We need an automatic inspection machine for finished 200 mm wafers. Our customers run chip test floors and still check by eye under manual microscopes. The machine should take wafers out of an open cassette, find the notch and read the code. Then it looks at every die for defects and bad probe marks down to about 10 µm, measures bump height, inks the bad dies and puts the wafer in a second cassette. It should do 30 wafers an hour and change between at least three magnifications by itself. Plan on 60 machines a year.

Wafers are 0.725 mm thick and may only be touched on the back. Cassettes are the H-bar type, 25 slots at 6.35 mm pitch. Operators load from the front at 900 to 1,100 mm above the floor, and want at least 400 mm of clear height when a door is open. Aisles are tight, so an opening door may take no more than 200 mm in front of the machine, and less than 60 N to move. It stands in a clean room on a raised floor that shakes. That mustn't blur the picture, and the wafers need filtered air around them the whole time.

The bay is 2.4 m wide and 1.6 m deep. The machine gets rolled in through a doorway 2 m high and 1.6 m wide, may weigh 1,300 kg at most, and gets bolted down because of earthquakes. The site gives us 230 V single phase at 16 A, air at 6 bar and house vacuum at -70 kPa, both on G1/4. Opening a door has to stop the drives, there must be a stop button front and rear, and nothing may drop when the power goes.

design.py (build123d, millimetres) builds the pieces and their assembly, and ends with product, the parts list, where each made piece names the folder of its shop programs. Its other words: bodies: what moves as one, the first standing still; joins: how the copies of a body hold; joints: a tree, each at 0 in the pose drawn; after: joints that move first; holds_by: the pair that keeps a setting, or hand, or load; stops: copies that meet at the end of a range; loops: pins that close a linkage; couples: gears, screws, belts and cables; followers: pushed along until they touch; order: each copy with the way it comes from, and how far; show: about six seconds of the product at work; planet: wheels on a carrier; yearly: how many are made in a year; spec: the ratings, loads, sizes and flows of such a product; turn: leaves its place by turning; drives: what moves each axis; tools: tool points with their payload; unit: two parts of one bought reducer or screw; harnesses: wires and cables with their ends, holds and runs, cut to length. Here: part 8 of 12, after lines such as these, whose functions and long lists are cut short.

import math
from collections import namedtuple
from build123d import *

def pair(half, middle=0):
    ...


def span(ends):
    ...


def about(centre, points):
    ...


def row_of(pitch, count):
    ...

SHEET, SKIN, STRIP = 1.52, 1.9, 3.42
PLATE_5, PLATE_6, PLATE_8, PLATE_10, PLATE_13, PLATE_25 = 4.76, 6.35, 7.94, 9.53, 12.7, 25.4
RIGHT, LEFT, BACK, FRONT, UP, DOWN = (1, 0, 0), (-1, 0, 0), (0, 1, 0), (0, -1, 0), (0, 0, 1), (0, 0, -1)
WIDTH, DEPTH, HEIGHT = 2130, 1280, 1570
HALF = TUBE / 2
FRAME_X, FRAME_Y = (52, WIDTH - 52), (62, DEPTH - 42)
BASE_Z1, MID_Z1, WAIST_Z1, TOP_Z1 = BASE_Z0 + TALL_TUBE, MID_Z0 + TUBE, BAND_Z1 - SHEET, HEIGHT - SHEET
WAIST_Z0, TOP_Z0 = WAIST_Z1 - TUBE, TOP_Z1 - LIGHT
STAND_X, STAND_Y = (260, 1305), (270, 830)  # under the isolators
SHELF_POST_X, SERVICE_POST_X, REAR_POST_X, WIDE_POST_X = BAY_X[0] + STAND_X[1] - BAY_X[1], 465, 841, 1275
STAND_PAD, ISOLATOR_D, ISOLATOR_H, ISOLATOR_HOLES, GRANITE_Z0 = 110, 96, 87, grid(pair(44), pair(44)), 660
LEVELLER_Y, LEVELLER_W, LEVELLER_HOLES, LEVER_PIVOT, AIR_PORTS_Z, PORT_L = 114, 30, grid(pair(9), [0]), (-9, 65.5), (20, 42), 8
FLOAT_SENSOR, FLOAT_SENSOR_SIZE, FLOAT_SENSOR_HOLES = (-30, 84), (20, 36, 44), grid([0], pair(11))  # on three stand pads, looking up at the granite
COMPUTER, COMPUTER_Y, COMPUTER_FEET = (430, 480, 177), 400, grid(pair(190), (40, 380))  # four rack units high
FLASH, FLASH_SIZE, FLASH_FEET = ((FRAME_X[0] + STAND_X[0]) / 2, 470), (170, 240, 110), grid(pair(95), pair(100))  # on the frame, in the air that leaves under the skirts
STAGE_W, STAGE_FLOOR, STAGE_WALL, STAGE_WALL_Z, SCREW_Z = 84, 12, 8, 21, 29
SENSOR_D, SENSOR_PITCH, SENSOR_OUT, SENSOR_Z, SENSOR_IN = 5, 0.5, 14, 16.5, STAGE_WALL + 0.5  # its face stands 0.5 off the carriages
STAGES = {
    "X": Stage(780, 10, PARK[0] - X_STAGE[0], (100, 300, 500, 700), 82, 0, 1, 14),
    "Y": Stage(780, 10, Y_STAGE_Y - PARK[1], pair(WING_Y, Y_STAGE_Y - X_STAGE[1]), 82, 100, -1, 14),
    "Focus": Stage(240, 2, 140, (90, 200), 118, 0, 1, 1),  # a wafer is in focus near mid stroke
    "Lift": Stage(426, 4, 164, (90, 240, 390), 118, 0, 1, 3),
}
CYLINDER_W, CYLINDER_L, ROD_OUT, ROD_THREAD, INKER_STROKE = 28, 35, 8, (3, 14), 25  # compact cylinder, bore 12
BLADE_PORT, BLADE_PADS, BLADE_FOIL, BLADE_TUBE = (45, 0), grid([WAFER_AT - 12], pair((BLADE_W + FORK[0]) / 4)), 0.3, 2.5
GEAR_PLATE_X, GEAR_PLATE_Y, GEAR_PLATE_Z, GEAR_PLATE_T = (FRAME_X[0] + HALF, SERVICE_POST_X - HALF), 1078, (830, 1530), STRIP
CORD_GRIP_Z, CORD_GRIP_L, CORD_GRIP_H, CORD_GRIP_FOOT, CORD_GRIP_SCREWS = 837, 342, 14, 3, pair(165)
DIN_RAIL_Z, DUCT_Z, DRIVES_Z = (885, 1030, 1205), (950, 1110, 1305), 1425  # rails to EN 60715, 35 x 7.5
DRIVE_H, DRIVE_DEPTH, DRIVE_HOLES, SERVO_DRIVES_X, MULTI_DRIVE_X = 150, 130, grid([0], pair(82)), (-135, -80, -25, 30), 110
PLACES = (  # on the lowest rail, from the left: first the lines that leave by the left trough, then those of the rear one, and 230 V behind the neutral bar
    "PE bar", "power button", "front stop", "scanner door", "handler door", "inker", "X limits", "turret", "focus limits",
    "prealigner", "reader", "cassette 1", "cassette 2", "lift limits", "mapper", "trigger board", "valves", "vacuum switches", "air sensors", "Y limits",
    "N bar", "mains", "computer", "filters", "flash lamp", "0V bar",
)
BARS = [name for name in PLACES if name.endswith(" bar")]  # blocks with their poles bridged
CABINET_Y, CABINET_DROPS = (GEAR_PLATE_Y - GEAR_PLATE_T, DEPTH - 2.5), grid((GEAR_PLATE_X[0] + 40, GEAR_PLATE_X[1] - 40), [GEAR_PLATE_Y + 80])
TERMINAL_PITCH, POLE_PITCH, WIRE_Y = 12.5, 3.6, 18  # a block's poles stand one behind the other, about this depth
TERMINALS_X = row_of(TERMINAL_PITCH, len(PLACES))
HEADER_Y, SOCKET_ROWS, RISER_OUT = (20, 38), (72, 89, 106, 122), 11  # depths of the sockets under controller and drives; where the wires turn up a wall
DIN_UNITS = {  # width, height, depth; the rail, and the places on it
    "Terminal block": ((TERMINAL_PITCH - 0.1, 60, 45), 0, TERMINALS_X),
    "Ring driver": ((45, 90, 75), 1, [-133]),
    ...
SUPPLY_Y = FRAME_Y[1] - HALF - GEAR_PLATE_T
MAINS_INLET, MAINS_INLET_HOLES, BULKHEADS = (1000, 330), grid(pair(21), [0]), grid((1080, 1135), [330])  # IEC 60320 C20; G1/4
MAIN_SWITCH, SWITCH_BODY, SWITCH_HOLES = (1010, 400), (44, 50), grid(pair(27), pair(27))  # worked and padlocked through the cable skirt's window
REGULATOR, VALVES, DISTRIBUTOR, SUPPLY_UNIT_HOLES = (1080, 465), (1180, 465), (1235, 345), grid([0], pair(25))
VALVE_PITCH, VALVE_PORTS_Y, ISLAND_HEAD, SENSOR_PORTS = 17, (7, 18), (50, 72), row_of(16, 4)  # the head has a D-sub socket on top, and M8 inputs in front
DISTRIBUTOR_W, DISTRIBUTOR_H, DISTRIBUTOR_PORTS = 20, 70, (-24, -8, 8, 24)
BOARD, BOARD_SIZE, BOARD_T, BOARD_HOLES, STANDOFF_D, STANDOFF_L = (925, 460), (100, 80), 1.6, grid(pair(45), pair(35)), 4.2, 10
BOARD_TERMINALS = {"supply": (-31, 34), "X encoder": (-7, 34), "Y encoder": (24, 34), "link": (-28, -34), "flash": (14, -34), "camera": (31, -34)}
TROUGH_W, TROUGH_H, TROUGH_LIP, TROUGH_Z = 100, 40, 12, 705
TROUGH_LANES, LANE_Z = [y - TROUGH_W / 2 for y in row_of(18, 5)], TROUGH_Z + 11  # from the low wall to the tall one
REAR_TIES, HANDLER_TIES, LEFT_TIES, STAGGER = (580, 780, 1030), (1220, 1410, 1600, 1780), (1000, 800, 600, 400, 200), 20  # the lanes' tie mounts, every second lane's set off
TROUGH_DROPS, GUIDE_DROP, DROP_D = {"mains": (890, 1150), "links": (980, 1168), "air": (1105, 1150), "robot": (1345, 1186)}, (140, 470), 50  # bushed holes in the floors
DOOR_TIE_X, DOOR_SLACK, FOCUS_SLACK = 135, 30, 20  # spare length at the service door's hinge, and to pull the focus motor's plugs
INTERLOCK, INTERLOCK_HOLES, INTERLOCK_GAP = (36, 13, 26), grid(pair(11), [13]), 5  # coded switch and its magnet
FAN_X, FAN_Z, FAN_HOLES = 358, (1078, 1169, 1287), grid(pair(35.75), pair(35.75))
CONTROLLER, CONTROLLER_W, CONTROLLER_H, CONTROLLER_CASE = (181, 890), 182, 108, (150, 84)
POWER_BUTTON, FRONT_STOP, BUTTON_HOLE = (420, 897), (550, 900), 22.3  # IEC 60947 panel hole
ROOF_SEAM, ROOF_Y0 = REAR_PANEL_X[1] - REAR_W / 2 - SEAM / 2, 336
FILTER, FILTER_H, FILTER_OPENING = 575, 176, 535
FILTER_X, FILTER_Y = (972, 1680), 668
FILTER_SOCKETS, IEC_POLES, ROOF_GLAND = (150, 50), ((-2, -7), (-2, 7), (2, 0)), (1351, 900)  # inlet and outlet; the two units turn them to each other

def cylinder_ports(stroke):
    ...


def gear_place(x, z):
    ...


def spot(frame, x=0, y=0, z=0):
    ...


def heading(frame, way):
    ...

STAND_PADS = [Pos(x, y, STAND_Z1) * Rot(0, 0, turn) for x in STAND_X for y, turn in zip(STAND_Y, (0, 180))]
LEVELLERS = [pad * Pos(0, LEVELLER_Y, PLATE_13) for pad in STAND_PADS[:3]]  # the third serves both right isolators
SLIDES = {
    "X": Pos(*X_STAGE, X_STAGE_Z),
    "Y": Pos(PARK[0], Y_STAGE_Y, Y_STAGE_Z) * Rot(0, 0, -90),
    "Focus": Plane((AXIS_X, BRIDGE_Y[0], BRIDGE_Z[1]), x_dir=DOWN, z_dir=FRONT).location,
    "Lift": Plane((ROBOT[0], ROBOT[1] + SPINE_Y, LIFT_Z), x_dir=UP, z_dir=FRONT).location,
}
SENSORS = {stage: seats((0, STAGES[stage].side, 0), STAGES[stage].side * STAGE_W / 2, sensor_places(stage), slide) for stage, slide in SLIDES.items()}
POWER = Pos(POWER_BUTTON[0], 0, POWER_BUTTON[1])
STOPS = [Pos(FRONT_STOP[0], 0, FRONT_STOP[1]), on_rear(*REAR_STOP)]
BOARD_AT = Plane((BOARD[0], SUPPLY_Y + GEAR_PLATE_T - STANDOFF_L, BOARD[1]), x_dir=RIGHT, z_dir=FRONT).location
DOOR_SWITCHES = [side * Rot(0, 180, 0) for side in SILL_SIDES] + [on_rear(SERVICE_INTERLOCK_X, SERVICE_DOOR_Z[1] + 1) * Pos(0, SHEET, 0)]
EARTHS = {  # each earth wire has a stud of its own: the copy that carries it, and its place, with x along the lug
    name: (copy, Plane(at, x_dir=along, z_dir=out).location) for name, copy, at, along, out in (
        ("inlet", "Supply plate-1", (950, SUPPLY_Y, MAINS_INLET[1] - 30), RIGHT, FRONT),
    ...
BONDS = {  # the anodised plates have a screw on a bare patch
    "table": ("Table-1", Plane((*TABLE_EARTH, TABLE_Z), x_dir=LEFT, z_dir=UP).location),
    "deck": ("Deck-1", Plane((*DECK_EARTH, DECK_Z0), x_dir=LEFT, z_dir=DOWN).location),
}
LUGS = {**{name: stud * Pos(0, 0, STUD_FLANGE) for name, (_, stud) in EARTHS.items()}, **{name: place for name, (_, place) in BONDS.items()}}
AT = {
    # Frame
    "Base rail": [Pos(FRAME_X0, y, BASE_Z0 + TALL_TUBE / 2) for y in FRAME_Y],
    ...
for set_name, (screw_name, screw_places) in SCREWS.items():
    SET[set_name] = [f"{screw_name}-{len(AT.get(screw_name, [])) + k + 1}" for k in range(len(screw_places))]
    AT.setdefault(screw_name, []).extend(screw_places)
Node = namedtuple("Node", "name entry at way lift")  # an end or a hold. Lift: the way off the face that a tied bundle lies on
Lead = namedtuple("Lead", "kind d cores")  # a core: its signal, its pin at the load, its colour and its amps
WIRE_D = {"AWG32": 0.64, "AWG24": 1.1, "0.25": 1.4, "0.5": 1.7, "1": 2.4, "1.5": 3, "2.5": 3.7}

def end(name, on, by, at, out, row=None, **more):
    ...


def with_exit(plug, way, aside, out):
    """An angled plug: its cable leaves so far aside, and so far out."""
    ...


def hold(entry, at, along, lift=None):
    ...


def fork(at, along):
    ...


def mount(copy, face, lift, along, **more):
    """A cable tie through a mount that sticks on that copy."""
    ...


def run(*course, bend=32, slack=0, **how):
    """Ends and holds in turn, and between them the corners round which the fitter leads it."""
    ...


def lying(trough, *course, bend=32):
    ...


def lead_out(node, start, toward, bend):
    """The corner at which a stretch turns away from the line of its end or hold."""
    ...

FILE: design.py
def rounded(corners, bend):
    """The points and the length of a way through corners, each rounded as far as its neighbours leave room."""
    legs = [b - a for a, b in zip(corners, corners[1:])]
    turns = [0, *[math.radians(a.get_angle(b)) for a, b in zip(legs, legs[1:])], 0]
    shares = [math.tan(turn / 2) for turn in turns]
    rooms = [leg.length / max(a + b, 1e-9) for leg, a, b in zip(legs, shares, shares[1:])]
    points, length = [], sum(leg.length for leg in legs)
    for k in range(1, len(legs)):
        radius, before, after = min(bend, rooms[k - 1], rooms[k]), legs[k - 1].normalized(), legs[k].normalized()
        length -= radius * (2 * shares[k] - turns[k])
        crown = corners[k] + (after - before).normalized() * radius * (1 / math.cos(turns[k] / 2) - 1) if turns[k] > 0.02 else corners[k]
        for point in (corners[k] - before * radius * shares[k], crown, corners[k] + after * radius * shares[k]) if turns[k] > 0.6 else (crown,):
            if min((point - other).length for other in (corners[0], corners[-1], *points[-1:])) > bend / 6:
                points.append(point)
    return points, length


def across_bundle(sizes):
    return math.hypot(*sizes) * (1.2 if len(sizes) > 1 else 1)


def bundles(runs, lines):
    """What passes each hold: every wire and cable takes its one way through the tree."""
    near, sizes = {}, {}
    for part in runs:
        nodes = [item.name or id(item) for item in part.course if isinstance(item, Node)]
        for a, b in zip(nodes, nodes[1:]):
            near.setdefault(a, []).append(b)
            near.setdefault(b, []).append(a)
    for first, last, d in lines:
        ways = [[first]]
        while ways[0][-1] != last:
            way = ways.pop(0)
            ways += [[*way, node] for node in near[way[-1]] if node not in way]
        for node in ways[0]:
            sizes.setdefault(node, []).append(d)
    return sizes


def harness(name, after, *runs, wires=(), cables=()):
    """Names the holds, lays each tied bundle on its face, and works out the cut length of every stretch."""
    passing = bundles(runs, [(c["from"], c["to"], c["d"]) for c in cables] + [(a.split(".")[0], b.split(".")[0], WIRE_D[size.split()[0]]) for _, a, b, size, _ in wires])
    ends, holds, names, laid = {}, {}, {}, []

    def place(node):
        return node.at + node.lift * (across_bundle(passing[id(node)]) / 2) if node.lift else node.at

    def label(node):
        if node.name:
            ends[node.name] = node.entry
        elif id(node) not in names:
            names[id(node)] = f"h{len(names) + 1}"
            holds[names[id(node)]] = {**node.entry, "at": list(place(node)), "along": list(node.way)}
        return node.name or names[id(node)]

    for course, bend, slack, how in runs:
        stops = [k for k, item in enumerate(course) if isinstance(item, Node)]
        via = [label(course[0])]
        for i, j in zip(stops, stops[1:]):
            corners = [place(course[i]), *[Vector(*point) for point in course[i + 1:j]], place(course[j])]
            corners[1:-1] = lead_out(course[i], corners[0], corners[1], bend) + corners[1:-1] + lead_out(course[j], corners[-1], corners[-2], bend)
            points, length = rounded(corners, bend)
            if "chain" in how:
                via += [slack, label(course[j])]
            else:
                via += [0 if slack is None else round(length + slack, 1), *[[round(v, 1) for v in point] for point in (corners[1:-1] if "dressed" in how else points)], label(course[j])]
        if not how and min(len(passing[course[k].name or id(course[k])]) for k in stops) > 2 and not any(course[k].name for k in stops):
            how = {"cover": "ties"}
        laid.append({"via": via, **how} if how else via)
    return {"name": name, "after": after, "ends": ends, "holds": holds, "runs": laid, "wires": list(wires), "cables": list(cables)}


def cable(lead, tag, first, last, pins=None):
    """Its nets are named for the load, but for earth and the supplies' returns. Pins: those at the first end, if they don't count from 1."""
    pins = pins or range(1, len(lead.cores) + 1)
    cores = [[net_of(tag, signal), str(pin), str(far), colour, amps] for pin, (signal, far, colour, amps) in zip(pins, lead.cores)]
    return {"kind": lead.kind, "d": lead.d, "from": first.name, "to": last.name, **({"cores": cores} if cores else {})}


def net_of(tag, signal):
    return signal if signal in ("PE", "0V") or not tag else f"{tag} {signal}"


def strand(net, size, amps, *terminals):
    """Wires from terminal to terminal; where two meet, they share a twin ferrule."""
    return [[net, a, b, size, amps] for a, b in zip(terminals, terminals[1:])]


def numbered(kind, d, amps, *signals):
    """A control cable with the core colours of DIN 47100."""
    colours = ("white", "brown", "green", "yellow", "grey", "pink", "blue", "red")
    return Lead(kind, d, [(signal, k + 1, colours[k], amps) for k, signal in enumerate(signals)])


def shifted(lead, by):
    """On later pins of a plug that it shares."""
    return lead._replace(cores=[(signal, pin + by, *rest) for signal, pin, *rest in lead.cores])


def mains_cord(size, d, amps):
    return Lead(f"3x{size} cable", d, [("L", "L", "brown", amps), ("N", "N", "blue", amps), ("PE", "PE", "green-yellow", 0)])


def phases(kind, d, amps, *more):
    return Lead(kind, d, [("U", 1, "brown", amps), ("V", 2, "black", amps), ("W", 3, "grey", amps), *more])


def sensor_cord(d, amps):
    """Pins and colours of IEC 60947-5-2."""
    return Lead("3x0.14 robot cable", d, [("+24V", 1, "brown", amps), ("0V", 3, "blue", amps), ("signal", 4, "black", 0.01)])


def hose(d, bore, colour):
    return Lead(f"{colour} PU hose {d}x{bore}", d, [])


EARTH_CORE = ("PE", 4, "green-yellow", 0)
SERVO_LEAD = phases("4x0.5 screened robot cable, 600 V", 5.4, 1.1, EARTH_CORE)
BRAKED_LEAD = phases("6x0.5 screened cable, 600 V", 6.4, 1.1, EARTH_CORE, ("brake+", 5, "red", 0.3), ("brake-", 6, "white", 0.3))
ENCODER_LEAD = numbered("4x0.14 screened robot cable, twisted pairs", 4.2, 0.15, "5V", "GND", "D+", "D-")
SCALE_LEAD = numbered("8x0.08 screened robot cable, twisted pairs", 3.6, 0.12, "5V", "GND", "A+", "A-", "B+", "B-", "Z+", "Z-")
THETA_LEAD, TURN_LEAD, REACH_LEAD = phases("3x0.14 robot cable", 2.8, 1), *(phases("3x0.5 screened cable", 5.2, amps) for amps in (2.5, 1.2))
LIMIT_LEAD, SENSOR_LEAD = sensor_cord(2.8, 0.01), sensor_cord(3.2, 0.08)
BUTTON_LEAD = Lead("2x0.14 white cable", 2.8, [("+24V", 1, "brown", 0.01), ("signal", 2, "white", 0.01)])
STOP_LEAD = Lead("4x0.25 cable", 4.4, [(signal, pin, colour, 0.05) for signal, pin, colour in (("1 in", 1, "brown"), ("1 out", 2, "white"), ("2 in", 3, "blue"), ("2 out", 4, "black"))])
PATCH_CORD, LIGHT_GUIDE = Lead("Cat6 screened patch cord", 4.5, []), Lead("black fibre light guide", 10, [])
AIR_6, AIR_4, VACUUM_4, VACUUM_2 = hose(6, 4, "blue"), hose(4, 2.5, "black"), hose(4, 2.5, "white"), hose(BLADE_TUBE, 1.5, "white")
MAINS_POLES = (1, 2, 7)  # the seventh pole of a block is its earth


# ---- Harnesses: the gear plate ----
TAGS = {
    "Q1": "Main breaker-1", "Z1": "Line filter-1", "F1": "Branch breaker-1", "F2": "Branch breaker-2", "F3": "Branch breaker-3",
    "K0": "Safety relay-1", "K1": "Contactor-1", "K2": "Contactor-2", "G1": "Control supply-1", "G2": "Drive supply-1",
    "A1": "Controller-1", "A2": "Confocal unit-1", "A3": "Ring driver-1", "U1": "Servo drive-1", "U2": "Servo drive-2", "U3": "Servo drive-3", "U4": "Servo drive-4", "U5": "Multi-axis drive-1",
    **{name: f"Terminal block-{k}" for k, name in enumerate(PLACES, 1)},
}
SERVO_OF = {"Focus": "U1", "X": "U2", "Y": "U3", "Lift": "U4"}
WALLS = pair(span(GEAR_PLATE_X) / 2 - GEAR_PLATE_T, sum(GEAR_PLATE_X) / 2)
DRIVE_UNDER, TRAVERSE_Y = DRIVES_Z - DRIVE_H / 2, 1210  # cables cross the cabinet no nearer to the door's fans than this
INPUT_LINES = ("X limits", "focus limits", "prealigner", "cassette 1", "cassette 2", "lift limits", "mapper", "valves", "vacuum switches", "air sensors", "Y limits")  # each has a plug on the controller


def unit_x(tag):
    name, _, number = TAGS[tag].rpartition("-")
    return spot(AT[name][int(number) - 1])[0]


def slot_near(x):
    return min((gear_place(slot, 0)[0] for slot in TERMINALS_X), key=lambda slot: abs(slot - x))


def panel_end(name, depth, plug):
    """The terminals of one face of a unit, and the duct that they look at."""
    tag, side = (name, "top") if name in TAGS else name.split(maxsplit=1)
    piece = TAGS[tag].rpartition("-")[0]
    (_, high, _), row, _ = DIN_UNITS.get(piece, ((0, DRIVE_H, 0), len(DIN_RAIL_Z), 0))
    up = side == "top"
    x, y, z = slot_near(unit_x(tag)), GEAR_PLATE_Y + depth, (*DIN_RAIL_Z, DRIVES_Z)[row] + (high if up else -high) / 2
    if row == 0:
        return end(name, TAGS[tag], "ferrule", (x, GEAR_PLATE_Y + WIRE_Y, z), UP, BACK, pitch=POLE_PITCH / (2 if tag in BARS else 1)), 0
    if side in INPUT_LINES:
        column, layer = divmod(INPUT_LINES.index(side), 2)
        at = (unit_x(tag) + row_of(2 * TERMINAL_PITCH, 6)[column], GEAR_PLATE_Y + HEADER_Y[layer], z)
        return end(name, TAGS[tag], f"pluggable 3.81 {3 if side == 'mapper' else 6}", at, DOWN, RIGHT, keyed="coding pins"), row - 1
    if piece.endswith("drive") or tag == "A1":
        by = "pluggable 3.81 10" if tag == "A1" else plug
        return end(name, TAGS[tag], by, (x, y, z), UP if up else DOWN, RIGHT, keyed="cut to reach its own unit only"), row - (not up)
    return end(name, TAGS[tag], "ferrule", (x, y, z), UP if up else DOWN, BACK, pitch=4), row - (not up)


def panel(name, wires, depth, layer, wall, plug=None, more=None):
    """Single wires, dressed in one layer of the three ducts and tied up one wall between them."""
    inward, y = (1, -1)[wall], GEAR_PLATE_Y + layer
    names = {terminal.split(".")[0]: 0 for wire in wires for terminal in wire[1:3]}
    ends = [panel_end(each, depth, plug) for each in names if each in TAGS or each.split()[0] in TAGS]
    levels = sorted({duct for _, duct in ends})
    side, how = WALLS[wall] + inward * RISER_OUT, {"bend": 12, "dressed": True}
    ties = [mount("Gear plate-1", (WALLS[wall], y, z), (inward, 0, 0), UP) for z in DIN_RAIL_Z[1:len(levels)]]
    lowest, middle = (fork((side, y, z), UP) for z in (DUCT_Z[0] + 50, DUCT_Z[1] - 30))
    feeds = [lowest if more else ties[0], middle if ties[1:] else ties[0], ties[-1]]
    runs = ([run(lowest, ties[0], **how), *more(lowest)] if more else []) + ([run(ties[0], middle, ties[1], **how)] if ties[1:] else [])
    for duct in levels:
        z, split = DUCT_Z[duct], None
        here = sorted((node for node, level in ends if level == duct), key=lambda node: inward * node.at.X)
        for node in here:
            x = WALLS[wall] + inward * max(inward * (node.at.X - WALLS[wall]) - 2 * TERMINAL_PITCH, 2 * RISER_OUT)
            if not split or node is not here[-1] and abs(x - split.at.X) > 2 * TERMINAL_PITCH:
                before, split = split, fork((x, y, z), RIGHT)
                runs.append(run(before, split, **how, **{"in": f"Wire duct-{duct + 1}"}) if before else run(feeds[duct], (side, y, z), split, **how))
            runs.append(run(split, (node.at.X, node.at.Y, z), node, **how))
    return harness(name, "Confocal unit-1", *runs, wires=wires)


HEAVY, LIVE, NEUTRAL, EARTH = "2.5 mm2 black", "1 mm2 black", "1 mm2 light blue", "1 mm2 green-yellow"
HEAVY_NEUTRAL, HEAVY_EARTH, PLUS, MINUS, SIGNAL = "2.5 mm2 light blue", "2.5 mm2 green-yellow", "0.5 mm2 blue", "0.5 mm2 white", "0.25 mm2 blue"
SERVOS = ("U4", "U3", "U2", "U1")
MAINS_WIRES = [
    *strand("L", HEAVY, 7.8, "mains.1", "Q1 bottom.1"), *strand("N", HEAVY_NEUTRAL, 7.8, "mains.2", "Q1 bottom.3"), *strand("PE", HEAVY_EARTH, 0, "mains.7", "PE bar.1"),
    *strand("L1", HEAVY, 7.8, "Q1 top.2", "Z1 top.L"), *strand("N1", HEAVY_NEUTRAL, 7.8, "Q1 top.4", "Z1 top.N"), *strand("PE", HEAVY_EARTH, 0, "PE bar.2", "Z1 bottom.PE"),
    *strand("L2", HEAVY, 7.8, "Z1 bottom.L", "F3 bottom.1", "F2 bottom.1", "F1 bottom.1"), *strand("N2", HEAVY_NEUTRAL, 7.8, "Z1 bottom.N", "N bar.1"),
    *strand("L3", LIVE, 1.8, "F1 top.2", "computer.1"), *strand("L3", LIVE, 0.6, "F1 top.2", "filters.1"), *strand("L4", LIVE, 1.2, "F2 top.2", "G1 bottom.L"), *strand("L5", LIVE, 4.2, "F3 top.2", "K1 top.1"),
    *[wire for k, (load, amps) in enumerate((("computer.2", 1.8), ("filters.2", 0.6), ("G1 bottom.N", 1.2), ("K1 top.3", 4.2)), 2) for wire in strand("N2", NEUTRAL, amps, f"N bar.{k}", load)],
    *strand("L6", LIVE, 4.2, "K1 bottom.2", "K2 bottom.2"), *strand("N6", NEUTRAL, 4.2, "K1 bottom.4", "K2 bottom.4"),
    *strand("L7", LIVE, 0.7, "K2 top.1", "flash lamp.1"), *strand("L7", LIVE, 3.5, "K2 top.1", "G2 bottom.L", *[f"{tag} mains.1" for tag in SERVOS]),
    *strand("N7", NEUTRAL, 0.7, "K2 top.3", "flash lamp.2"), *strand("N7", NEUTRAL, 3.5, "K2 top.3", "G2 bottom.N", *[f"{tag} mains.2" for tag in SERVOS]),
    *strand("+48V", "1 mm2 red", 4, "G2 top.+", "U5 supply.1"), *strand("48V return", "1 mm2 white", 4, "G2 top.-", "U5 supply.2"),
    *[wire for k, load in enumerate(("G1 bottom.PE", "G2 bottom.PE", *[f"{tag} mains.3" for tag in SERVOS], "U5 supply.3", "computer.7", "filters.7", "flash lamp.7"), 3)
      for wire in strand("PE", EARTH, 0, f"PE bar.{k}", load)],
]
DRIVE_LOGIC = [f"{tag} logic" for tag in ("U1", "U2", "U3", "U4", "U5")]
GUARDS = ("front stop", "scanner door", "handler door", "rear stop", "service door")  # in series, in both channels of the safety relay
CHANNELS = (  # of the control supply: its setting, the amps that it carries, and its loads
    (2, 1.2, "A1 top.1"), (2, 0.6, "K0 top.13"), (3, 1.6, *[f"{plug}.1" for plug in DRIVE_LOGIC]), (1, 0.3, "fan 3.2", "fan 2.2", "fan 1.2"),
    (2, 0.7, "A3 top.+", "A2 top.+"), (1, 0.4, "reader.1", "trigger board.1"), (2, 1.03, "K0 top.33"), (1, 0.5, "inker.1"),
)
RETURNS = (
    (1.2, "A1 top.2"), (0.6, "K0 bottom.A2", "K2 bottom.A2", "K1 bottom.A2"), (1.6, *[f"{plug}.2" for plug in DRIVE_LOGIC]), (0.3, "fan 3.1", "fan 2.1", "fan 1.1"),
    (0.7, "A3 top.-", "A2 top.-"), (0.4, "reader.2", "trigger board.2"), (1, "turret.2"), (0.5, "inker.2"), (0.02, "power button.6"),
)


def guard_net(channel, step):
    return f"guard {channel} {'abcdef'[step]}"


def guard_wires(channel):
    points = [f"K0 bottom.S{channel}1", *[f"{guard}.{2 * channel + pin}" for guard in GUARDS for pin in (-1, 0)], f"K0 bottom.S{channel}2"]
    return [[guard_net(channel, k), a, b, SIGNAL, 0.05] for k, (a, b) in enumerate(zip(points[::2], points[1::2]))]


def guard_lead(guard):
    step = GUARDS.index(guard)
    return STOP_LEAD._replace(cores=[(guard_net(1 + k // 2, step + k % 2), *core[1:]) for k, core in enumerate(STOP_LEAD.cores)])


CONTROL_WIRES = [
    *strand("0V", "1.5 mm2 white", 6.3, "G1 top.-", "0V bar.1"),
    *[wire for k, (_, amps, *loads) in enumerate(CHANNELS, 1) for wire in strand(f"+24V/{k}", PLUS if amps > 0.3 else SIGNAL, amps, f"G1 top.{k}", *loads)],
    *[wire for k, (amps, *loads) in enumerate(RETURNS, 2) for wire in strand("0V", MINUS if amps > 0.3 else "0.25 mm2 white", amps, f"0V bar.{k}", *loads)],
    *strand("+24V/2", PLUS, 0.1, "K0 top.23", "power button.1"), *strand("relay supply", PLUS, 0.1, "power button.2", "K0 top.A1"),  # a comb bridges 13 and 23; 33 has the turret's own output
    *guard_wires(1), *guard_wires(2),
    *strand("start a", SIGNAL, 0.05, "K0 bottom.S33", "power button.3"), *strand("start b", SIGNAL, 0.05, "power button.4", "K1 bottom.22"),
    *strand("start c", SIGNAL, 0.05, "K1 top.21", "K2 top.21"), *strand("start d", SIGNAL, 0.05, "K2 bottom.22", "K0 bottom.S34"),
    *[wire for k in (1, 2) for wire in strand(f"enable {k}", PLUS, 0.2, f"K{k} top.A1", f"K0 top.{k}4", *[f"{plug}.{2 + k}" for plug in DRIVE_LOGIC[::-1]])],
    *strand("drives on", PLUS, 0.03, "A1 top.3", "power button.5", "K0 bottom.34"), *strand("drives on", PLUS, 1, "K0 bottom.34", "turret.1"),
    *[[net, pole, f"A1 top.{k}", SIGNAL, 0.02] for k, (net, pole) in enumerate((
        ("turret D+", "turret.3"), ("turret D-", "turret.4"), ("inker fire", "inker.3"), ("inker ready", "inker.4"), ("reader trigger", "reader.3"), ("reader done", "reader.4")), 4)],
    ["ring trigger", "trigger board.3", "A3 bottom.T+", SIGNAL, 0.02], ["ring trigger return", "trigger board.4", "A3 bottom.T-", SIGNAL, 0.02],
    ["PE", "gear plate stud.1", "door stud.1", HEAVY_EARTH, 0],
]


def lug(name, **more):
    """The ring terminal on one of the earth points."""
    on = f"Earth stud-{list(EARTHS).index(name) + 1}" if name in EARTHS else BONDS[name][0]
    node = end(f"{name} stud", on, "ring M5", spot(LUGS[name]), heading(LUGS[name], RIGHT), heading(LUGS[name], UP), **more)
    return node._replace(at=node.at + Vector(*heading(LUGS[name], UP)) * 2)


def to_service_panel(riser):
    """From the left riser to what the service panel carries. The door's wires cross its hinge in a wrapped loop, which the swing twists."""
    wall, inner, later = WALLS[0], DEPTH - SHEET, {"after": "@service panel"}
    low, high = (mount("Gear plate-1", (wall, 1236, z), RIGHT, UP) for z in (1020, 1330))
    stud, foot = lug("gear plate"), mount("Gear plate-1", (wall, 1236, 925), RIGHT, UP)
    sill = [mount("Cabinet floor-1", (x, 1250, GEAR_PLATE_Z[0]), UP, RIGHT) for x in (160, 300)]
    lid = [mount("Cabinet lid-1", (x, 1262, GEAR_PLATE_Z[1]), DOWN, RIGHT) for x in (130, 225)]
    hinge = mount("Service door-1", (DOOR_TIE_X, inner, 1190), FRONT, UP, **later)
    over = mount("Service door-1", (200, inner, 1270), FRONT, RIGHT, **later)
    down = [mount("Service door-1", (285, inner, z), FRONT, DOWN, **later) for z in (1235, 1115)]
    parting, splits = fork((82, 1236, 990), UP), [fork((250, 1273, 1270), RIGHT), fork((285, 1273, 1180), DOWN)]
    fans = [end(f"fan {k}", f"Fan-{k}", "KK 2", (FAN_X - 40, inner - 12, z - 22), LEFT, UP, keyed="alike; any order", **later) for k, z in enumerate(FAN_Z, 1)]
    stop = end("rear stop", "Stop button-2", "ferrule", spot(STOPS[1], y=43), FRONT, RIGHT, pitch=3.5, **later)
    switch = end("service door", "Door switch-3", "M8 4", spot(DOOR_SWITCHES[2], INTERLOCK[0] / 2, 6.5, 13), LEFT, UP, **later)
    return [
        run(riser, (83, 1110, 975), (86, 1160, 972), (100, 1190, 962), (98, 1226, 955), (82, 1236, 962), parting, bend=12), run(parting, low), run(parting, foot),
        run(low, high, (82, 1240, 1490), (100, 1262, 1524), *lid, switch, bend=15, cover="ties"),
        run(foot, (82, 1240, 860), (110, 1250, 836), *sill, (370, 1235, 838), (385, 1212, 870), (400, 1212, 890), stop, bend=12, cover="ties"), run(stud, foot, bend=12),
        run(low, (90, 1240, 1050), (140, 1250, 1100), (DOOR_TIE_X, 1268, 1150), hinge, bend=30, slack=DOOR_SLACK, cover="spiral"), run(hinge, lug("door", **later), bend=14),
        run(hinge, (DOOR_TIE_X, 1270, 1270), over, splits[0], (285, 1270, 1270), down[0], splits[1], down[1], (285, 1268, FAN_Z[0] - 22), fans[0], bend=14),
        run(splits[0], fans[2], bend=14), run(splits[1], (285, 1268, FAN_Z[1] - 22), fans[1], bend=14),
    ]


def from_block(line):
    """A line's cores end in ferrules under its block, and the cord grip below holds the jacket."""
    x, y = unit_x(line), GEAR_PLATE_Y + WIRE_Y
    return end(line, TAGS[line], "ferrule", (x, y, DIN_RAIL_Z[0] - 30), DOWN, BACK, pitch=POLE_PITCH), hold({"by": "Cord grip-1", "after": "Cord grip-1"}, (x, y, CORD_GRIP_Z), DOWN)


def drive_plug(name, tag, by, row, aside=0):
    """Under a drive, in one of its four rows of sockets."""
    return end(name, TAGS[tag], by, (unit_x(tag) + aside, GEAR_PLATE_Y + SOCKET_ROWS[row], DRIVE_UNDER), DOWN, RIGHT, keyed="marked, and cut to reach its own socket only")


def servo_plugs(stage):
    return drive_plug(f"{stage} power", SERVO_OF[stage], "pluggable 5.08 6", 0), drive_plug(f"{stage} feedback", SERVO_OF[stage], "D-sub 9", 1)


def axis_plugs(axis):
    k = ("turn", "reach", "theta", "spin").index(axis)
    return drive_plug(f"{axis} power", "U5", "pluggable 3.81 4", 0, row_of(22, 4)[k]), drive_plug(f"{axis} feedback", "U5", "D-sub 9", 1 + k // 2, (-20, 20, -20, 0)[k])


def motor_plugs(stage, angled=None):
    """Power and encoder sockets of a servo motor."""
    slide, back, poles = SLIDES[stage], -STAGES[stage].motor_length, "2x3" if STAGES[stage].motor_length > 100 else "2x2"
    plugs = [end(f"{stage} {name}", f"{stage} motor-1", by, spot(slide, back + x, 0, SCREW_Z + 28), heading(slide, UP), heading(slide, RIGHT if angled else BACK))
             for name, by, x in (("motor", f"Mini-Fit {poles}", 29), ("encoder", "Micro-Fit 2x2", 12))]
    return [with_exit(plug, angled, 8, -4) for plug in plugs] if angled else plugs


def servo_cables(stage, drive, motor):
    return [cable(BRAKED_LEAD if "2x3" in motor[0].entry["by"] else SERVO_LEAD, stage, drive[0], motor[0]), cable(ENCODER_LEAD, f"{stage} encoder", drive[1], motor[1])]


def limit_ends(stage):
    first = 2 * list(STAGES).index(stage) + 1
    return [end(f"{stage} limit {k + 1}", f"Limit sensor-{first + k}", "lead", spot(seat, z=SENSOR_OUT), heading(seat, UP)) for k, seat in enumerate(SENSORS[stage])]


def limit_cables(block_end, sensors, pins=((1, 2, 3), (4, 5, 6))):
    return [cable(LIMIT_LEAD, sensor.name, block_end, sensor, poles) for sensor, poles in zip(sensors, pins)]


def down_wall(wall, y, hole, top=1200):
    """Tied down a wall of the cabinet, and out through the grommet in its floor."""
    inward, at = ((1, -1)[wall], 0, 0), about(CABINET_DROPS[wall], [hole])[0]
    return [*[mount("Gear plate-1", (WALLS[wall], y, z), inward, DOWN) for z in (top, 985)], (*at, 870)]


def lane_y(lane):
    return FRAME_Y[1] - HALF + TROUGH_LANES[lane]


def through_floor(hole, way=1):
    """The corner at which a bundle that runs along a rear trough dives into a hole, and the place where it hangs straight."""
    x, y = TROUGH_DROPS[hole]
    return (x + 9 * way, y, LANE_Z + 4), (x + 9 * way, y, TROUGH_Z - 45)


def rear_tie(lane, k):
    x = (*REAR_TIES, *HANDLER_TIES)[k] + STAGGER * (lane % 2)
    return mount("Rear trough-1" if k < len(REAR_TIES) else "Handler trough-1", (x, lane_y(lane), TROUGH_Z + SHEET), UP, RIGHT)


def lane_x(lane):
    return FRAME_X[0] + HALF - TROUGH_LANES[lane]


def left_tie(lane, k):
    return mount("Left trough-1", (lane_x(lane), LEFT_TIES[k] - STAGGER * (lane % 2), TROUGH_Z + SHEET), UP, FRONT)


def into_rear(start, lane, gather):
    """From the cord grip over the trough's lip, into a lane."""
    x, y = start[1].at.X, start[1].at.Y
    return run(*start, (x, y, 800), (x + 60, lane_y(lane) - 4 * lane, 765 - 6 * lane), (min(x + 220, 550), lane_y(lane), LANE_Z), gather, bend=34)


def into_left(start, lane, gather):
    return run(*start, (start[1].at.X, start[1].at.Y, 785), (lane_x(lane), 1020, LANE_Z), gather, bend=30)


def wall_to_rear(ties, lane, gather, bend=36):
    x, y, _ = ties[-1]
    return run(*ties, (x, y, 805), (x + 45, lane_y(lane), 745), (x + 120, lane_y(lane), LANE_Z), gather, bend=bend)


def to_wall(plug, level, y, first, bend=34):
    """From a socket under a drive across to the first tie on a wall."""
    wall_x = first.at.X + 6 * first.lift.X
    if abs(wall_x - plug.at.X) < 110:
        return run(plug, (plug.at.X, plug.at.Y, plug.at.Z - 18), (wall_x, y, first.at.Z + 40), first, bend=bend)
    return run(plug, (plug.at.X, plug.at.Y, level), (plug.at.X + math.copysign(70, wall_x - plug.at.X), min(y, TRAVERSE_Y), level), (wall_x, first.at.Y, level), first, bend=bend)


def computer_port(name, by, x, z):
    return end(name, "Computer-1", by, (x, COMPUTER_Y + COMPUTER[1], z), BACK, UP, keyed="marked at both ends")


def valve_port(name, number, port=0):
    return end(name, "Valve island-1", "fitting", (VALVES[0] + VALVE_PITCH * (number - 3), SUPPLY_Y - VALVE_PORTS_Y[port], VALVES[1] + 38), UP)


def outlet(name, k):
    return end(name, "Air distributor-1", "fitting", spot(AT["Air distributor"][0], 0, -DISTRIBUTOR_W - PORT_L, DISTRIBUTOR_PORTS[k]), FRONT)


def air_port(name, piece, number, face, z):
    place = AT[piece][number - 1]
    return end(name, f"{piece}-{number}", "fitting", spot(place, face + PORT_L, 0, z), heading(place, RIGHT))


def cylinder_ends(piece, stroke, **more):
    place = AT[piece][0]
    return [end(f"{piece.lower()} {name}", f"{piece}-1", "fitting", spot(place, 0, -CYLINDER_W / 2 - PORT_L, z), heading(place, FRONT), **more) for name, (_, z) in zip(("back", "out"), cylinder_ports(stroke))]


def link(name, after, lead, first, *course, bend=30, tag=None):
    """One cable or hose between two units."""
    return harness(name, after, run(first, *course, bend=bend), cables=[cable(lead, tag, first, course[-1])])


def bus_socket(name, tag, k):
    return end(name, TAGS[tag], "RJ45", (unit_x(tag), GEAR_PLATE_Y + DRIVE_DEPTH - 6, DRIVES_Z + 45 + (7.5, -7.5)[k]), BACK, RIGHT, keyed="marked in and out")


def fieldbus():
    """From drive to drive through all five, and on to the controller."""
    order, reach = ("U5", "U4", "U3", "U2", "U1"), GEAR_PLATE_Y + DRIVE_DEPTH + 46
    hops = [(bus_socket(f"{a} bus out", a, 1), bus_socket(f"{b} bus in", b, 0)) for a, b in zip(order, order[1:])]
    last, controller = bus_socket("U1 bus out", "U1", 1), end("A1 bus", TAGS["A1"], "RJ45", (unit_x("A1") - 55, GEAR_PLATE_Y + 70, DIN_RAIL_Z[2]), BACK, RIGHT)
    face = mount(TAGS["G1"], (unit_x("G1") + 12, GEAR_PLATE_Y + DIN_UNITS["Control supply"][0][2], DIN_RAIL_Z[2] + 28), BACK, DOWN)
    return [*[link(f"Fieldbus {k}", WIRED, PATCH_CORD, a, (a.at.X, reach, a.at.Z), (b.at.X, reach, b.at.Z), b) for k, (a, b) in enumerate(hops, 1)],
            link("Fieldbus 5", WIRED, PATCH_CORD, last, (last.at.X, reach + 14, last.at.Z), (face.at.X, 1225, 1330), face, (face.at.X, 1200, 1190), (controller.at.X, 1208, 1195), controller, bend=32)]

# ---- Harnesses: supplies and earth ----
def mains_feed():
    """Inlet to isolator and earth stud; the cable to the cabinet has its own stud."""
    pins = end("inlet", "Mains inlet-1", "spade 6.3", spot(AT["Mains inlet"][0], y=-22), FRONT, RIGHT, pitch=9)
    switch = end("isolator in", "Main switch-1", "ferrule", spot(AT["Main switch"][0], 0, -35, -SWITCH_BODY[0] / 2), DOWN, RIGHT, pitch=14)
    stud = lug("inlet")
    return harness("Inlet", "Trigger board-1", run(pins, (MAINS_INLET[0], 1160, MAINS_INLET[1]), (MAIN_SWITCH[0], 1165, 352), switch, bend=12, cover="sleeve"),
    run(pins, (MAINS_INLET[0], 1165, MAINS_INLET[1]), (995, 1175, 300), (990, 1210, 300), stud, bend=12),
                   wires=[["L in", "inlet.L", "isolator in.1", HEAVY, 7.8], ["N in", "inlet.N", "isolator in.3", HEAVY_NEUTRAL, 7.8], ["PE", "inlet.PE", "inlet stud.1", HEAVY_EARTH, 0]])


def mains_lines():
    """The 230 V cables keep to the front lane of the rear trough, and have a hole of their own."""
    starts = {line: from_block(line) for line in ("mains", "computer", "filters", "flash lamp")}
    ties, (dive, below) = [rear_tie(0, k) for k in range(3)], through_floor("mains")
    post, plate = mount("Supply plate-1", (REAR_POST_X, SUPPLY_Y, 548), FRONT, DOWN), mount("Supply plate-1", (975, SUPPLY_Y, 540), FRONT, RIGHT)
    under, foot = fork(below, DOWN), mount("Supply plate-1", (REAR_POST_X, SUPPLY_Y, 280), FRONT, LEFT)
    jacket = Node("jacket", {"by": "strip", "at": [MAIN_SWITCH[0], SUPPLY_Y - 14, 500], "along": list(DOWN)}, Vector(MAIN_SWITCH[0], SUPPLY_Y - 14, 500), Vector(*UP), None)
    cores = jacket._replace(way=Vector(*DOWN))
    switch = end("isolator out", "Main switch-1", "ferrule", spot(AT["Main switch"][0], 0, -35, SWITCH_BODY[0] / 2), UP, RIGHT, pitch=14)
    computer = computer_port("computer inlet", "C13", 810, 500)
    lamp = end("lamp inlet", "Flash lamp-1", "C13", spot(AT["Flash lamp"][0], -30, FLASH_SIZE[1] / 2, 40), BACK, RIGHT)
    fan_unit = end("filter inlet", "Filter unit-1", "C13", spot(AT["Filter unit"][0], FILTER / 2, FILTER_SOCKETS[0], FILTER_H / 2), RIGHT, UP, after="Filter unit-1")
    rail = [mount("Base rail-2", (x, FRAME_Y[1] + 8, BASE_Z1), UP, LEFT) for x in (720, 470, 200)]
    side = [mount("Base tie-1", (FRAME_X[0], y, BASE_Z1), UP, FRONT) for y in (1100, 830)]
    upright = [mount("Wide post-1", (WIDE_POST_X - 12, FRAME_Y[1] - HALF, z), FRONT, UP) for z in (860, 1160, 1460)]
    overhead = [mount("Seam tie-1", (ROOF_SEAM + 10, y, TOP_Z0), DOWN, FRONT) for y in (1130, 990)]
    return harness(
        "Mains", WIRED, *[into_rear(start, 0, ties[0]) for start in starts.values()], lying("Rear trough-1", *ties[:2]), run(ties[1], dive, under, bend=36),
        run(under, (*below[:2], 620), (920, 1200, 540), plate, (MAIN_SWITCH[0], SUPPLY_Y - 12, 540), jacket), run(cores, switch, bend=12, cover="sleeve"),
        run(cores, (MAIN_SWITCH[0], 1203, 475), (1048, 1209, 445), lug("cable"), bend=14),
        run(under, (*below[:2], 600), (810, 1040, 500), computer, bend=50),
        run(under, post, (862, 1200, 460), (878, 1206, 280), foot, (790, 1212, 278), (765, 1244, 264), *rail, (FRAME_X[0] + 25, 1205, 264), *side, (100, 730, 280), lamp, bend=40),
        lying("Rear trough-1", ties[1], ties[2]), run(ties[2], (1170, lane_y(0), LANE_Z), (1240, 1185, 775), upright[0], bend=45), run(*upright, (1265, 1210, 1535), *overhead, cover="spiral"),
        run(overhead[1], (1305, 940, 1520), (ROOF_GLAND[0], ROOF_GLAND[1], 1535), (*ROOF_GLAND, 1660), (ROOF_GLAND[0], FILTER_Y + FILTER_SOCKETS[0], 1660), fan_unit, bend=22),
        cables=[cable(mains_cord(2.5, 8.6, 7.8), None, starts["mains"][0], jacket, MAINS_POLES),
                *[cable(mains_cord(0.75, 5.7, amps)._replace(cores=[(net, *core[1:]) for net, core in zip((live, neutral, "PE"), mains_cord(0.75, 5.7, amps).cores)]), None, starts[line][0], load, MAINS_POLES)
                  for line, load, live, neutral, amps in (("computer", computer, "L3", "N2", 1.8), ("filters", fan_unit, "L3", "N2", 0.6), ("flash lamp", lamp, "L7", "N7", 0.7))]],
        wires=[["L", "jacket.L", "isolator out.2", "2.5 mm2 brown", 7.8], ["N", "jacket.N", "isolator out.4", "2.5 mm2 blue", 7.8], ["PE", "jacket.PE", "cable stud.1", HEAVY_EARTH, 0]])


def filter_link():
    first, last = (end(name, f"Filter unit-{k}", "C13", spot(AT["Filter unit"][k - 1], FILTER / 2, FILTER_SOCKETS[2 - k], FILTER_H / 2), way, UP)
                   for name, k, way in (("filter outlet", 1, RIGHT), ("filter inlet", 2, LEFT)))
    lead = Lead("3x0.75 cable", 5.7, [("L3", "L", "brown", 0.3), ("N2", "N", "blue", 0.3), ("PE", "PE", "green-yellow", 0)])
    middle = sum(FILTER_X) / 2
    return harness("Filter link", "Filter unit-1", run(first, (middle + 12, first.at.Y, first.at.Z), (middle - 12, last.at.Y, last.at.Z), last, bend=28), cables=[cable(lead, None, first, last, ("L", "N", "PE"))])


def bond(name, after, first, *course):
    return harness(f"{name} earth", after, run(first, *course, bend=20), wires=[["PE", f"{first.name}.1", f"{course[-1].name}.1", HEAVY_EARTH, 0]])


def earth_bar():
    """From under the earth bar: the gear plate, the frame, and the 24 V supply's minus, which is earthed here alone."""
    x, y, z = unit_x("PE bar"), GEAR_PLATE_Y + WIRE_Y, DIN_RAIL_Z[0] - 30
    bar, minus = end("PE bar", TAGS["PE bar"], "ferrule", (x, y, z), DOWN, BACK, pitch=5), end("0V bar", TAGS["0V bar"], "ferrule", (unit_x("0V bar"), y, z), DOWN)
    floor = [mount("Cabinet floor-1", (u, GEAR_PLATE_Y + 44, GEAR_PLATE_Z[0]), UP, RIGHT) for u in (165, 350)]
    return harness("Earth bar", WIRED, run(bar, (x, y, 838), (85, 1086, 838), lug("rail"), bend=9), run(bar, (x, y, 838), (x, 1125, 840), (100, 1142, 850), (100, 1146, 805), (130, 1180, 797), lug("frame"), bend=10),
                   run(bar, (x, y, 838), (x, 1122, 838), *floor, (unit_x("0V bar"), 1122, 838), (unit_x("0V bar"), y, 838), minus, bend=9),
                   wires=[["PE", "PE bar.13", "rail stud.1", HEAVY_EARTH, 0], ["PE", "PE bar.14", "frame stud.1", HEAVY_EARTH, 0], ["PE>0V", "PE bar.15", "0V bar.13", "1.5 mm2 green-yellow", 0]])


def air_supply():
    inlets = [end(name, f"Bulkhead-{k}", "fitting", spot(AT["Bulkhead"][k - 1], y=-18), FRONT) for k, name in ((1, "air inlet"), (2, "vacuum inlet"))]
    regulator = [end(f"regulator {name}", "Regulator-1", "fitting", (REGULATOR[0] + 20 * way, SUPPLY_Y - 24, REGULATOR[1]), (way, 0, 0)) for name, way in (("in", -1), ("out", 1))]
    island = [end(f"island {name}", "Valve island-1", "fitting", (VALVES[0] + x, SUPPLY_Y - DISTRIBUTOR_W / 2, VALVES[1] - 38), DOWN) for name, x in (("air", -38), ("vacuum", -18), ("through", DISTRIBUTOR[0] - VALVES[0]))]
    block_in = end("distributor", "Air distributor-1", "fitting", spot(AT["Air distributor"][0], 0, -DISTRIBUTOR_W / 2, DISTRIBUTOR_H / 2 + PORT_L), UP)
    return inlets, regulator, island, block_in


def supply_hoses():
    inlets, regulator, island, block_in = air_supply()
    y, z = SUPPLY_Y - 24, REGULATOR[1]
    return [link("Air inlet", "Trigger board-1", AIR_6, inlets[0], (1080, 1140, 330), (1036, 1140, 420), (1036, y, z), regulator[0], bend=24),
            link("Regulated air", "Trigger board-1", AIR_6, regulator[1], (1126, y, z), (1112, 1150, 425), (1112, 1175, 375), (1142, island[0].at.Y, 375), island[0], bend=22),
            link("Vacuum inlet", "Trigger board-1", hose(6, 4, "white"), inlets[1], (1135, 1145, 330), (1162, 1145, 375), (1162, island[1].at.Y, 385), island[1], bend=24),
            link("Distributor feed", "Trigger board-1", AIR_6, island[2], block_in, bend=22)]


def box_port(name, k):
    return end(name, "Valve island-1", "M8 3", (VALVES[0] + sum(ISLAND_HEAD) / 2, SUPPLY_Y - 58, VALVES[1] + SENSOR_PORTS[k]), FRONT, UP, keyed="numbered")


def isolator_lines():
    """Air to the three levelling valves and the float sensors' cables, along the frame's base."""
    ports, plugs = [outlet(f"outlet {k}", k - 1) for k in (1, 2, 3)], [box_port(f"box {k}", k - 1) for k in (1, 2, 3)]
    valves = [air_port(f"leveller {k}", "Levelling valve", k, LEVELLER_W / 2, AIR_PORTS_Z[0]) for k in (1, 2, 3)]
    sensors = [end(f"float {k}", f"Float sensor-{k}", "lead", spot(place, 0, FLOAT_SENSOR_SIZE[1] / 2, 20), heading(place, BACK)) for k, place in enumerate(AT["Float sensor"], 1)]
    rear, over = FRAME_Y[1] - HALF, BASE_Z1 + 12
    rail = [mount("Base rail-2", (x, rear, 230), FRONT, LEFT) for x in (1080, 830, 590, 380)]
    left = [mount("Base tie-2", (STAND_X[0] + HALF, y, 230), RIGHT, FRONT) for y in (1100, 850, 620, 400)]
    right = [mount("Base tie-4", (STAND_X[1] - HALF, y, 230), LEFT, FRONT) for y in (1040, 720, 400)]
    stands = [mount(f"Stand-{k}", spot(pad, 0, 40, -110), heading(pad, BACK), UP) for k, pad in enumerate(STAND_PADS[:3], 1)]
    runs = [run(node, (node.at.X, 1090, node.at.Z), *([(1170, 1110, 240), (1140, 1205, 230), rail[0]] if k < 2 else [(1270, 1110, 240), right[0]]), bend=25) for nodes in (ports, plugs) for k, node in enumerate(nodes)]
    runs += [run(*rail[:2], (755, 1205, over), (665, 1205, over), *rail[2:], (290, 1208, 230), *left[:2], *left[2:], (290, 330, 230), (270, 318, 320), stands[0], cover="ties"),
    run(left[1], (290, 770, 230), (270, 778, 320), stands[1]),
             run(*right, (1275, 330, 230), (1295, 318, 320), stands[2])]
    for pad, stand, valve, sensor in zip(STAND_PADS, stands, valves, sensors):
        runs += [run(stand, spot(pad, 30, 60, -50), spot(pad, 78, LEVELLER_Y, -20), spot(pad, 78, LEVELLER_Y, PLATE_13 + AIR_PORTS_Z[0]), valve, bend=24),
                 run(stand, spot(pad, 0, 50, -60), spot(pad, FLOAT_SENSOR[0], 150, -35), spot(pad, FLOAT_SENSOR[0], 150, PLATE_13 + 20), sensor, bend=16)]
    return harness("Isolators", WIRED, *runs, cables=[*[cable(AIR_6, None, a, b) for a, b in zip(ports, valves)], *[cable(SENSOR_LEAD, b.name, a, b, (1, 3, 4)) for a, b in zip(plugs, sensors)]])


def isolator_hoses():
    """The third valve serves both right isolators."""
    mouths = [air_port(f"isolator {k}", "Isolator", k, ISOLATOR_D / 2, AIR_PORTS_Z[1]) for k in (1, 2, 3, 4)]
    hoses = [link(f"Isolator {k}", WIRED, AIR_6, air_port(f"leveller {k}", "Levelling valve", k, LEVELLER_W / 2, AIR_PORTS_Z[1]),
                  *[spot(pad, 100, y, PLATE_13 + AIR_PORTS_Z[1]) for y in (LEVELLER_Y, 0)], mouths[k - 1], bend=40) for k, pad in enumerate(STAND_PADS[:3], 1)]
    second = end("leveller 3", "Levelling valve-3", "fitting", spot(LEVELLERS[2], 0, LEVELLER_W / 2 + PORT_L, AIR_PORTS_Z[1]), BACK)
    pad = STAND_PADS[3]
    return [*hoses, link("Isolator 4", WIRED, AIR_6, second, mount("Stand pad-4", spot(pad, -20, 115, PLATE_13), UP, BACK), spot(pad, -100, 55, 40), spot(pad, -100, 0, PLATE_13 + AIR_PORTS_Z[1]), mouths[3], bend=30)]


def board_end(name):
    x, y = BOARD_TERMINALS[name]
    way = Vector(*heading(BOARD_AT, (0, math.copysign(1, y), 0)))
    return Node(f"board {name}", {"board": "Trigger board-1", "ref": f"J{list(BOARD_TERMINALS).index(name) + 1}"}, Vector(*spot(BOARD_AT, x, y, BOARD_T + 3)) + way * 9, way, None)


def pairs_lead(axis):
    """A drive's buffered copy of the scale's two tracks."""
    nets = (("GND", 1, "grey"), (f"{axis}B_N", 2, "yellow"), (f"{axis}B_P", 3, "green"), (f"{axis}A_N", 4, "brown"), (f"{axis}A_P", 5, "white"))
    return Lead("6x0.14 screened cable, twisted pairs", 4.8, [(*core, 0.03) for core in nets])


def links():
    """To the supply plate and the computer: valves, air sensors, trigger board, fieldbus and the confocal unit's Ethernet."""
    starts = {line: from_block(line) for line in ("trigger board", "valves", "vacuum switches", "air sensors")}
    wall, ties, (dive, below) = down_wall(1, 1200, (-11, 4)), [rear_tie(2, k) for k in range(2)], through_floor("links")
    copies_out = [drive_plug(f"{axis} scale out", SERVO_OF[axis], "D-sub 9", 3) for axis in "XY"]
    bus, confocal = bus_socket("U5 bus in", "U5", 0), end("A2 Ethernet", TAGS["A2"], "RJ45", (unit_x("A2") - 12, GEAR_PLATE_Y + 95, DIN_RAIL_Z[2] + 32), UP, RIGHT)
    upper = mount("Gear plate-1", (WALLS[1], 1215, 1400), LEFT, DOWN)
    under = fork(below, DOWN)
    top = mount("Supply plate-1", (910, SUPPLY_Y, 550), FRONT, DOWN)
    beside = mount("Supply plate-1", (949, SUPPLY_Y, 550), FRONT, DOWN)
    low = mount("Supply plate-1", (905, SUPPLY_Y, 365), FRONT, DOWN)
    stone = fork((940, 1030, 575), FRONT)
    board = {name: board_end(name) for name in BOARD_TERMINALS}
    island = end("island", "Valve island-1", "D-sub 26", (VALVES[0] + sum(ISLAND_HEAD) / 2, SUPPLY_Y - 30, VALVES[1] + 38), UP, BACK)
    ports = {name: computer_port(name, by, x, z) for name, by, x, z in (
        ("motion card", "RJ45", 960, 590), ("Ethernet 1", "RJ45", 960, 560), ("serial port", "D-sub 9", 900, 500), ("grabber in", "BNC", 930, 590), ("grabber strobe", "BNC", 930, 560))}
    lamp = end("lamp trigger", "Flash lamp-1", "BNC", spot(AT["Flash lamp"][0], 30, FLASH_SIZE[1] / 2, 40), BACK, RIGHT)
    rail = [mount("Base rail-2", (x, FRAME_Y[1] - 10, BASE_Z1), UP, LEFT) for x in (770, 530, 310)]
    side = [mount("Base tie-2", (STAND_X[0] - HALF, y, 235), LEFT, FRONT) for y in (1080, 800)]

    def coax(signal, back):
        return Lead("coax RG174", 2.8, [(signal, 1, "white", 0.02), (back, 2, "black", 0.02)])

    return harness(
        "Links", WIRED, *[into_rear(start, 2, ties[0]) for start in starts.values()], *[to_wall(plug, 1283, 1205, wall[0]) for plug in copies_out],
        run(bus, (bus.at.X, 1258, bus.at.Z), (436, 1240, bus.at.Z), upper, wall[0], bend=27), run(confocal, (confocal.at.X, confocal.at.Y, 1292), (436, 1200, 1292), wall[0], bend=27),
        wall_to_rear(wall, 2, ties[0]), lying("Rear trough-1", *ties), run(ties[1], dive, under, bend=36),
        run(under, (*below[:2], 635), (910, 1205, 595), top, bend=40), *[run(top, board[name], bend=30, slack=1) for name in ("supply", "X encoder")],
        run(under, (*below[:2], 635), (949, 1205, 595), beside, board["Y encoder"], bend=40),
        run(under, (*below[:2], 620), (island.at.X, 1180, 620), island, bend=40),
        run(under, (*below[:2], 590), stone, bend=45), *[run(stone, port) for port in ports.values()],
        *[run(board[name], low, bend=22) for name in ("link", "flash", "camera")], run(low, (905, 1205, 320), (905, 1130, 320), (930, 1110, 575), stone),
        run(low, (905, 1205, 285), (830, 1205, 262), *rail, (232, 1205, 262), *side, (190, 700, 290), lamp),
        cables=[cable(Lead("2x0.25 cable", 3.8, [("+24V/6>+24V_IN", 1, "brown", 0.1), ("0V>GND", 2, "white", 0.1)]), None, starts["trigger board"][0], board["supply"]),
                cable(coax("ring trigger", "ring trigger return"), None, starts["trigger board"][0], ports["grabber strobe"], (3, 4)),
                cable(numbered("6x0.25 cable", 5.2, 0.05, *[f"coil {k}" for k in range(1, 6)], "0V"), "valve", starts["valves"][0], island),
                cable(shifted(numbered("5x0.14 cable", 4.2, 0.05, "+24V", "0V", "chuck", "blade", "prealigner"), 9), "vacuum", starts["vacuum switches"][0], island),
                cable(shifted(numbered("6x0.25 cable", 5.2, 0.2, "+24V", "0V", "float 1", "float 2", "float 3", "pressure"), 18), "air", starts["air sensors"][0], island),
                *[cable(pairs_lead(axis), None, plug, board[f"{axis} encoder"], (2, 6, 5, 4, 3)) for axis, plug in zip("XY", copies_out)],
                cable(PATCH_CORD, None, ports["motion card"], bus), cable(PATCH_CORD, None, ports["Ethernet 1"], confocal),
                cable(Lead("3x0.14 screened cable, twisted pair", 4, [("LINK_A", 1, "white", 0.03), ("LINK_B", 2, "brown", 0.03), ("GND", 3, "green", 0.03)]), None, ports["serial port"], board["link"], (3, 8, 5)),
                cable(coax("CAMERA", "GND"), None, ports["grabber in"], board["camera"]), cable(coax("FLASH", "GND"), None, board["flash"], lamp)])


def pressure_switch():
    switch, port = end("pressure switch", "Regulator-1", "M8 3", spot(AT["Regulator"][0], y=-57), FRONT, UP), box_port("box 4", 3)
    return harness("Pressure switch", "Trigger board-1", run(port, (port.at.X, 1090, port.at.Z), (switch.at.X, 1090, switch.at.Z), switch, bend=25), cables=[cable(SENSOR_LEAD, "pressure", port, switch, (1, 3, 4))])


# ---- Harnesses: the front and the scanner ----
def front_lines():
    """Along the left trough and behind the band: buttons, door switches and the inker's controller."""
    starts = {line: from_block(line) for line in ("power button", "front stop", "scanner door", "handler door", "inker")}
    ties, back, band = [left_tie(4, k) for k in range(len(LEFT_TIES))], FRAME_Y[0] + HALF, {"after": "@control band"}
    side = mount("Front post-1", (FRAME_X[0], back, 850), BACK, UP)
    rail = [mount("Front waist rail-1", (x, back, WAIST_Z0 + HALF), BACK, RIGHT) for x in (330, 470, 760, 980, 1190)]
    keys = end("keys", "Power button-1", "ferrule", spot(POWER, y=47), BACK, RIGHT, pitch=2.5, **band)
    stop = end("stop", "Stop button-1", "ferrule", spot(STOPS[0], y=43), BACK, RIGHT, pitch=3.5, **band)
    inker = end("inker controller", "Inker controller-1", "M12 4", (CONTROLLER[0] - 45, 110, CONTROLLER[1]), BACK, UP, **band)
    doors = [end(f"switch {k}", f"Door switch-{k}", "M8 4", spot(DOOR_SWITCHES[k - 1], 0, 6.5, INTERLOCK[2]), DOWN, RIGHT, after="Door switch-2", keyed="cut to reach its own switch only") for k in (1, 2)]
    return harness(
        "Front", WIRED, *[into_left(start, 4, ties[0]) for start in starts.values()], lying("Left trough-1", *ties),
        run(ties[-1], (lane_x(4), 100, LANE_Z + 10), (75, 98, 815), side, (55, 92, 915), (95, 122, 925), (150, 122, 958), (250, 95, 955), rail[0], rail[1], (590, 92, 930), (655, 92, 930), *rail[2:], bend=28, cover="ties"),
        run(ties[-1], (lane_x(4), 120, LANE_Z + 20), (110, 230, 830), (inker.at.X, 220, inker.at.Z), inker),
        run(rail[0], (400, 100, 945), (POWER_BUTTON[0], 95, POWER_BUTTON[1]), keys, bend=20), run(rail[1], (530, 100, 945), (FRONT_STOP[0], 95, FRONT_STOP[1]), stop, bend=20),
        *[run(rail[-1], (1215, 95, 935), (1220 + 15 * k, 108, 890 - 8 * k), (door.at.X, door.at.Y, 890 - 8 * k), door, bend=18) for k, door in enumerate(doors)],
        cables=[cable(numbered("6x0.25 cable", 5.2, 0.1, "+24V/2", "relay supply", "start a", "start b", "drives on", "0V"), None, starts["power button"][0], keys),
                *[cable(guard_lead(line), None, starts[line][0], load) for line, load in zip(GUARDS, (stop, *doors))],
                cable(Lead("4x0.25 cable", 4.4, [("+24V/8", 1, "brown", 0.5), ("0V", 3, "blue", 0.5), ("inker fire", 2, "white", 0.02), ("inker ready", 4, "black", 0.02)]), None, starts["inker"][0], inker)])
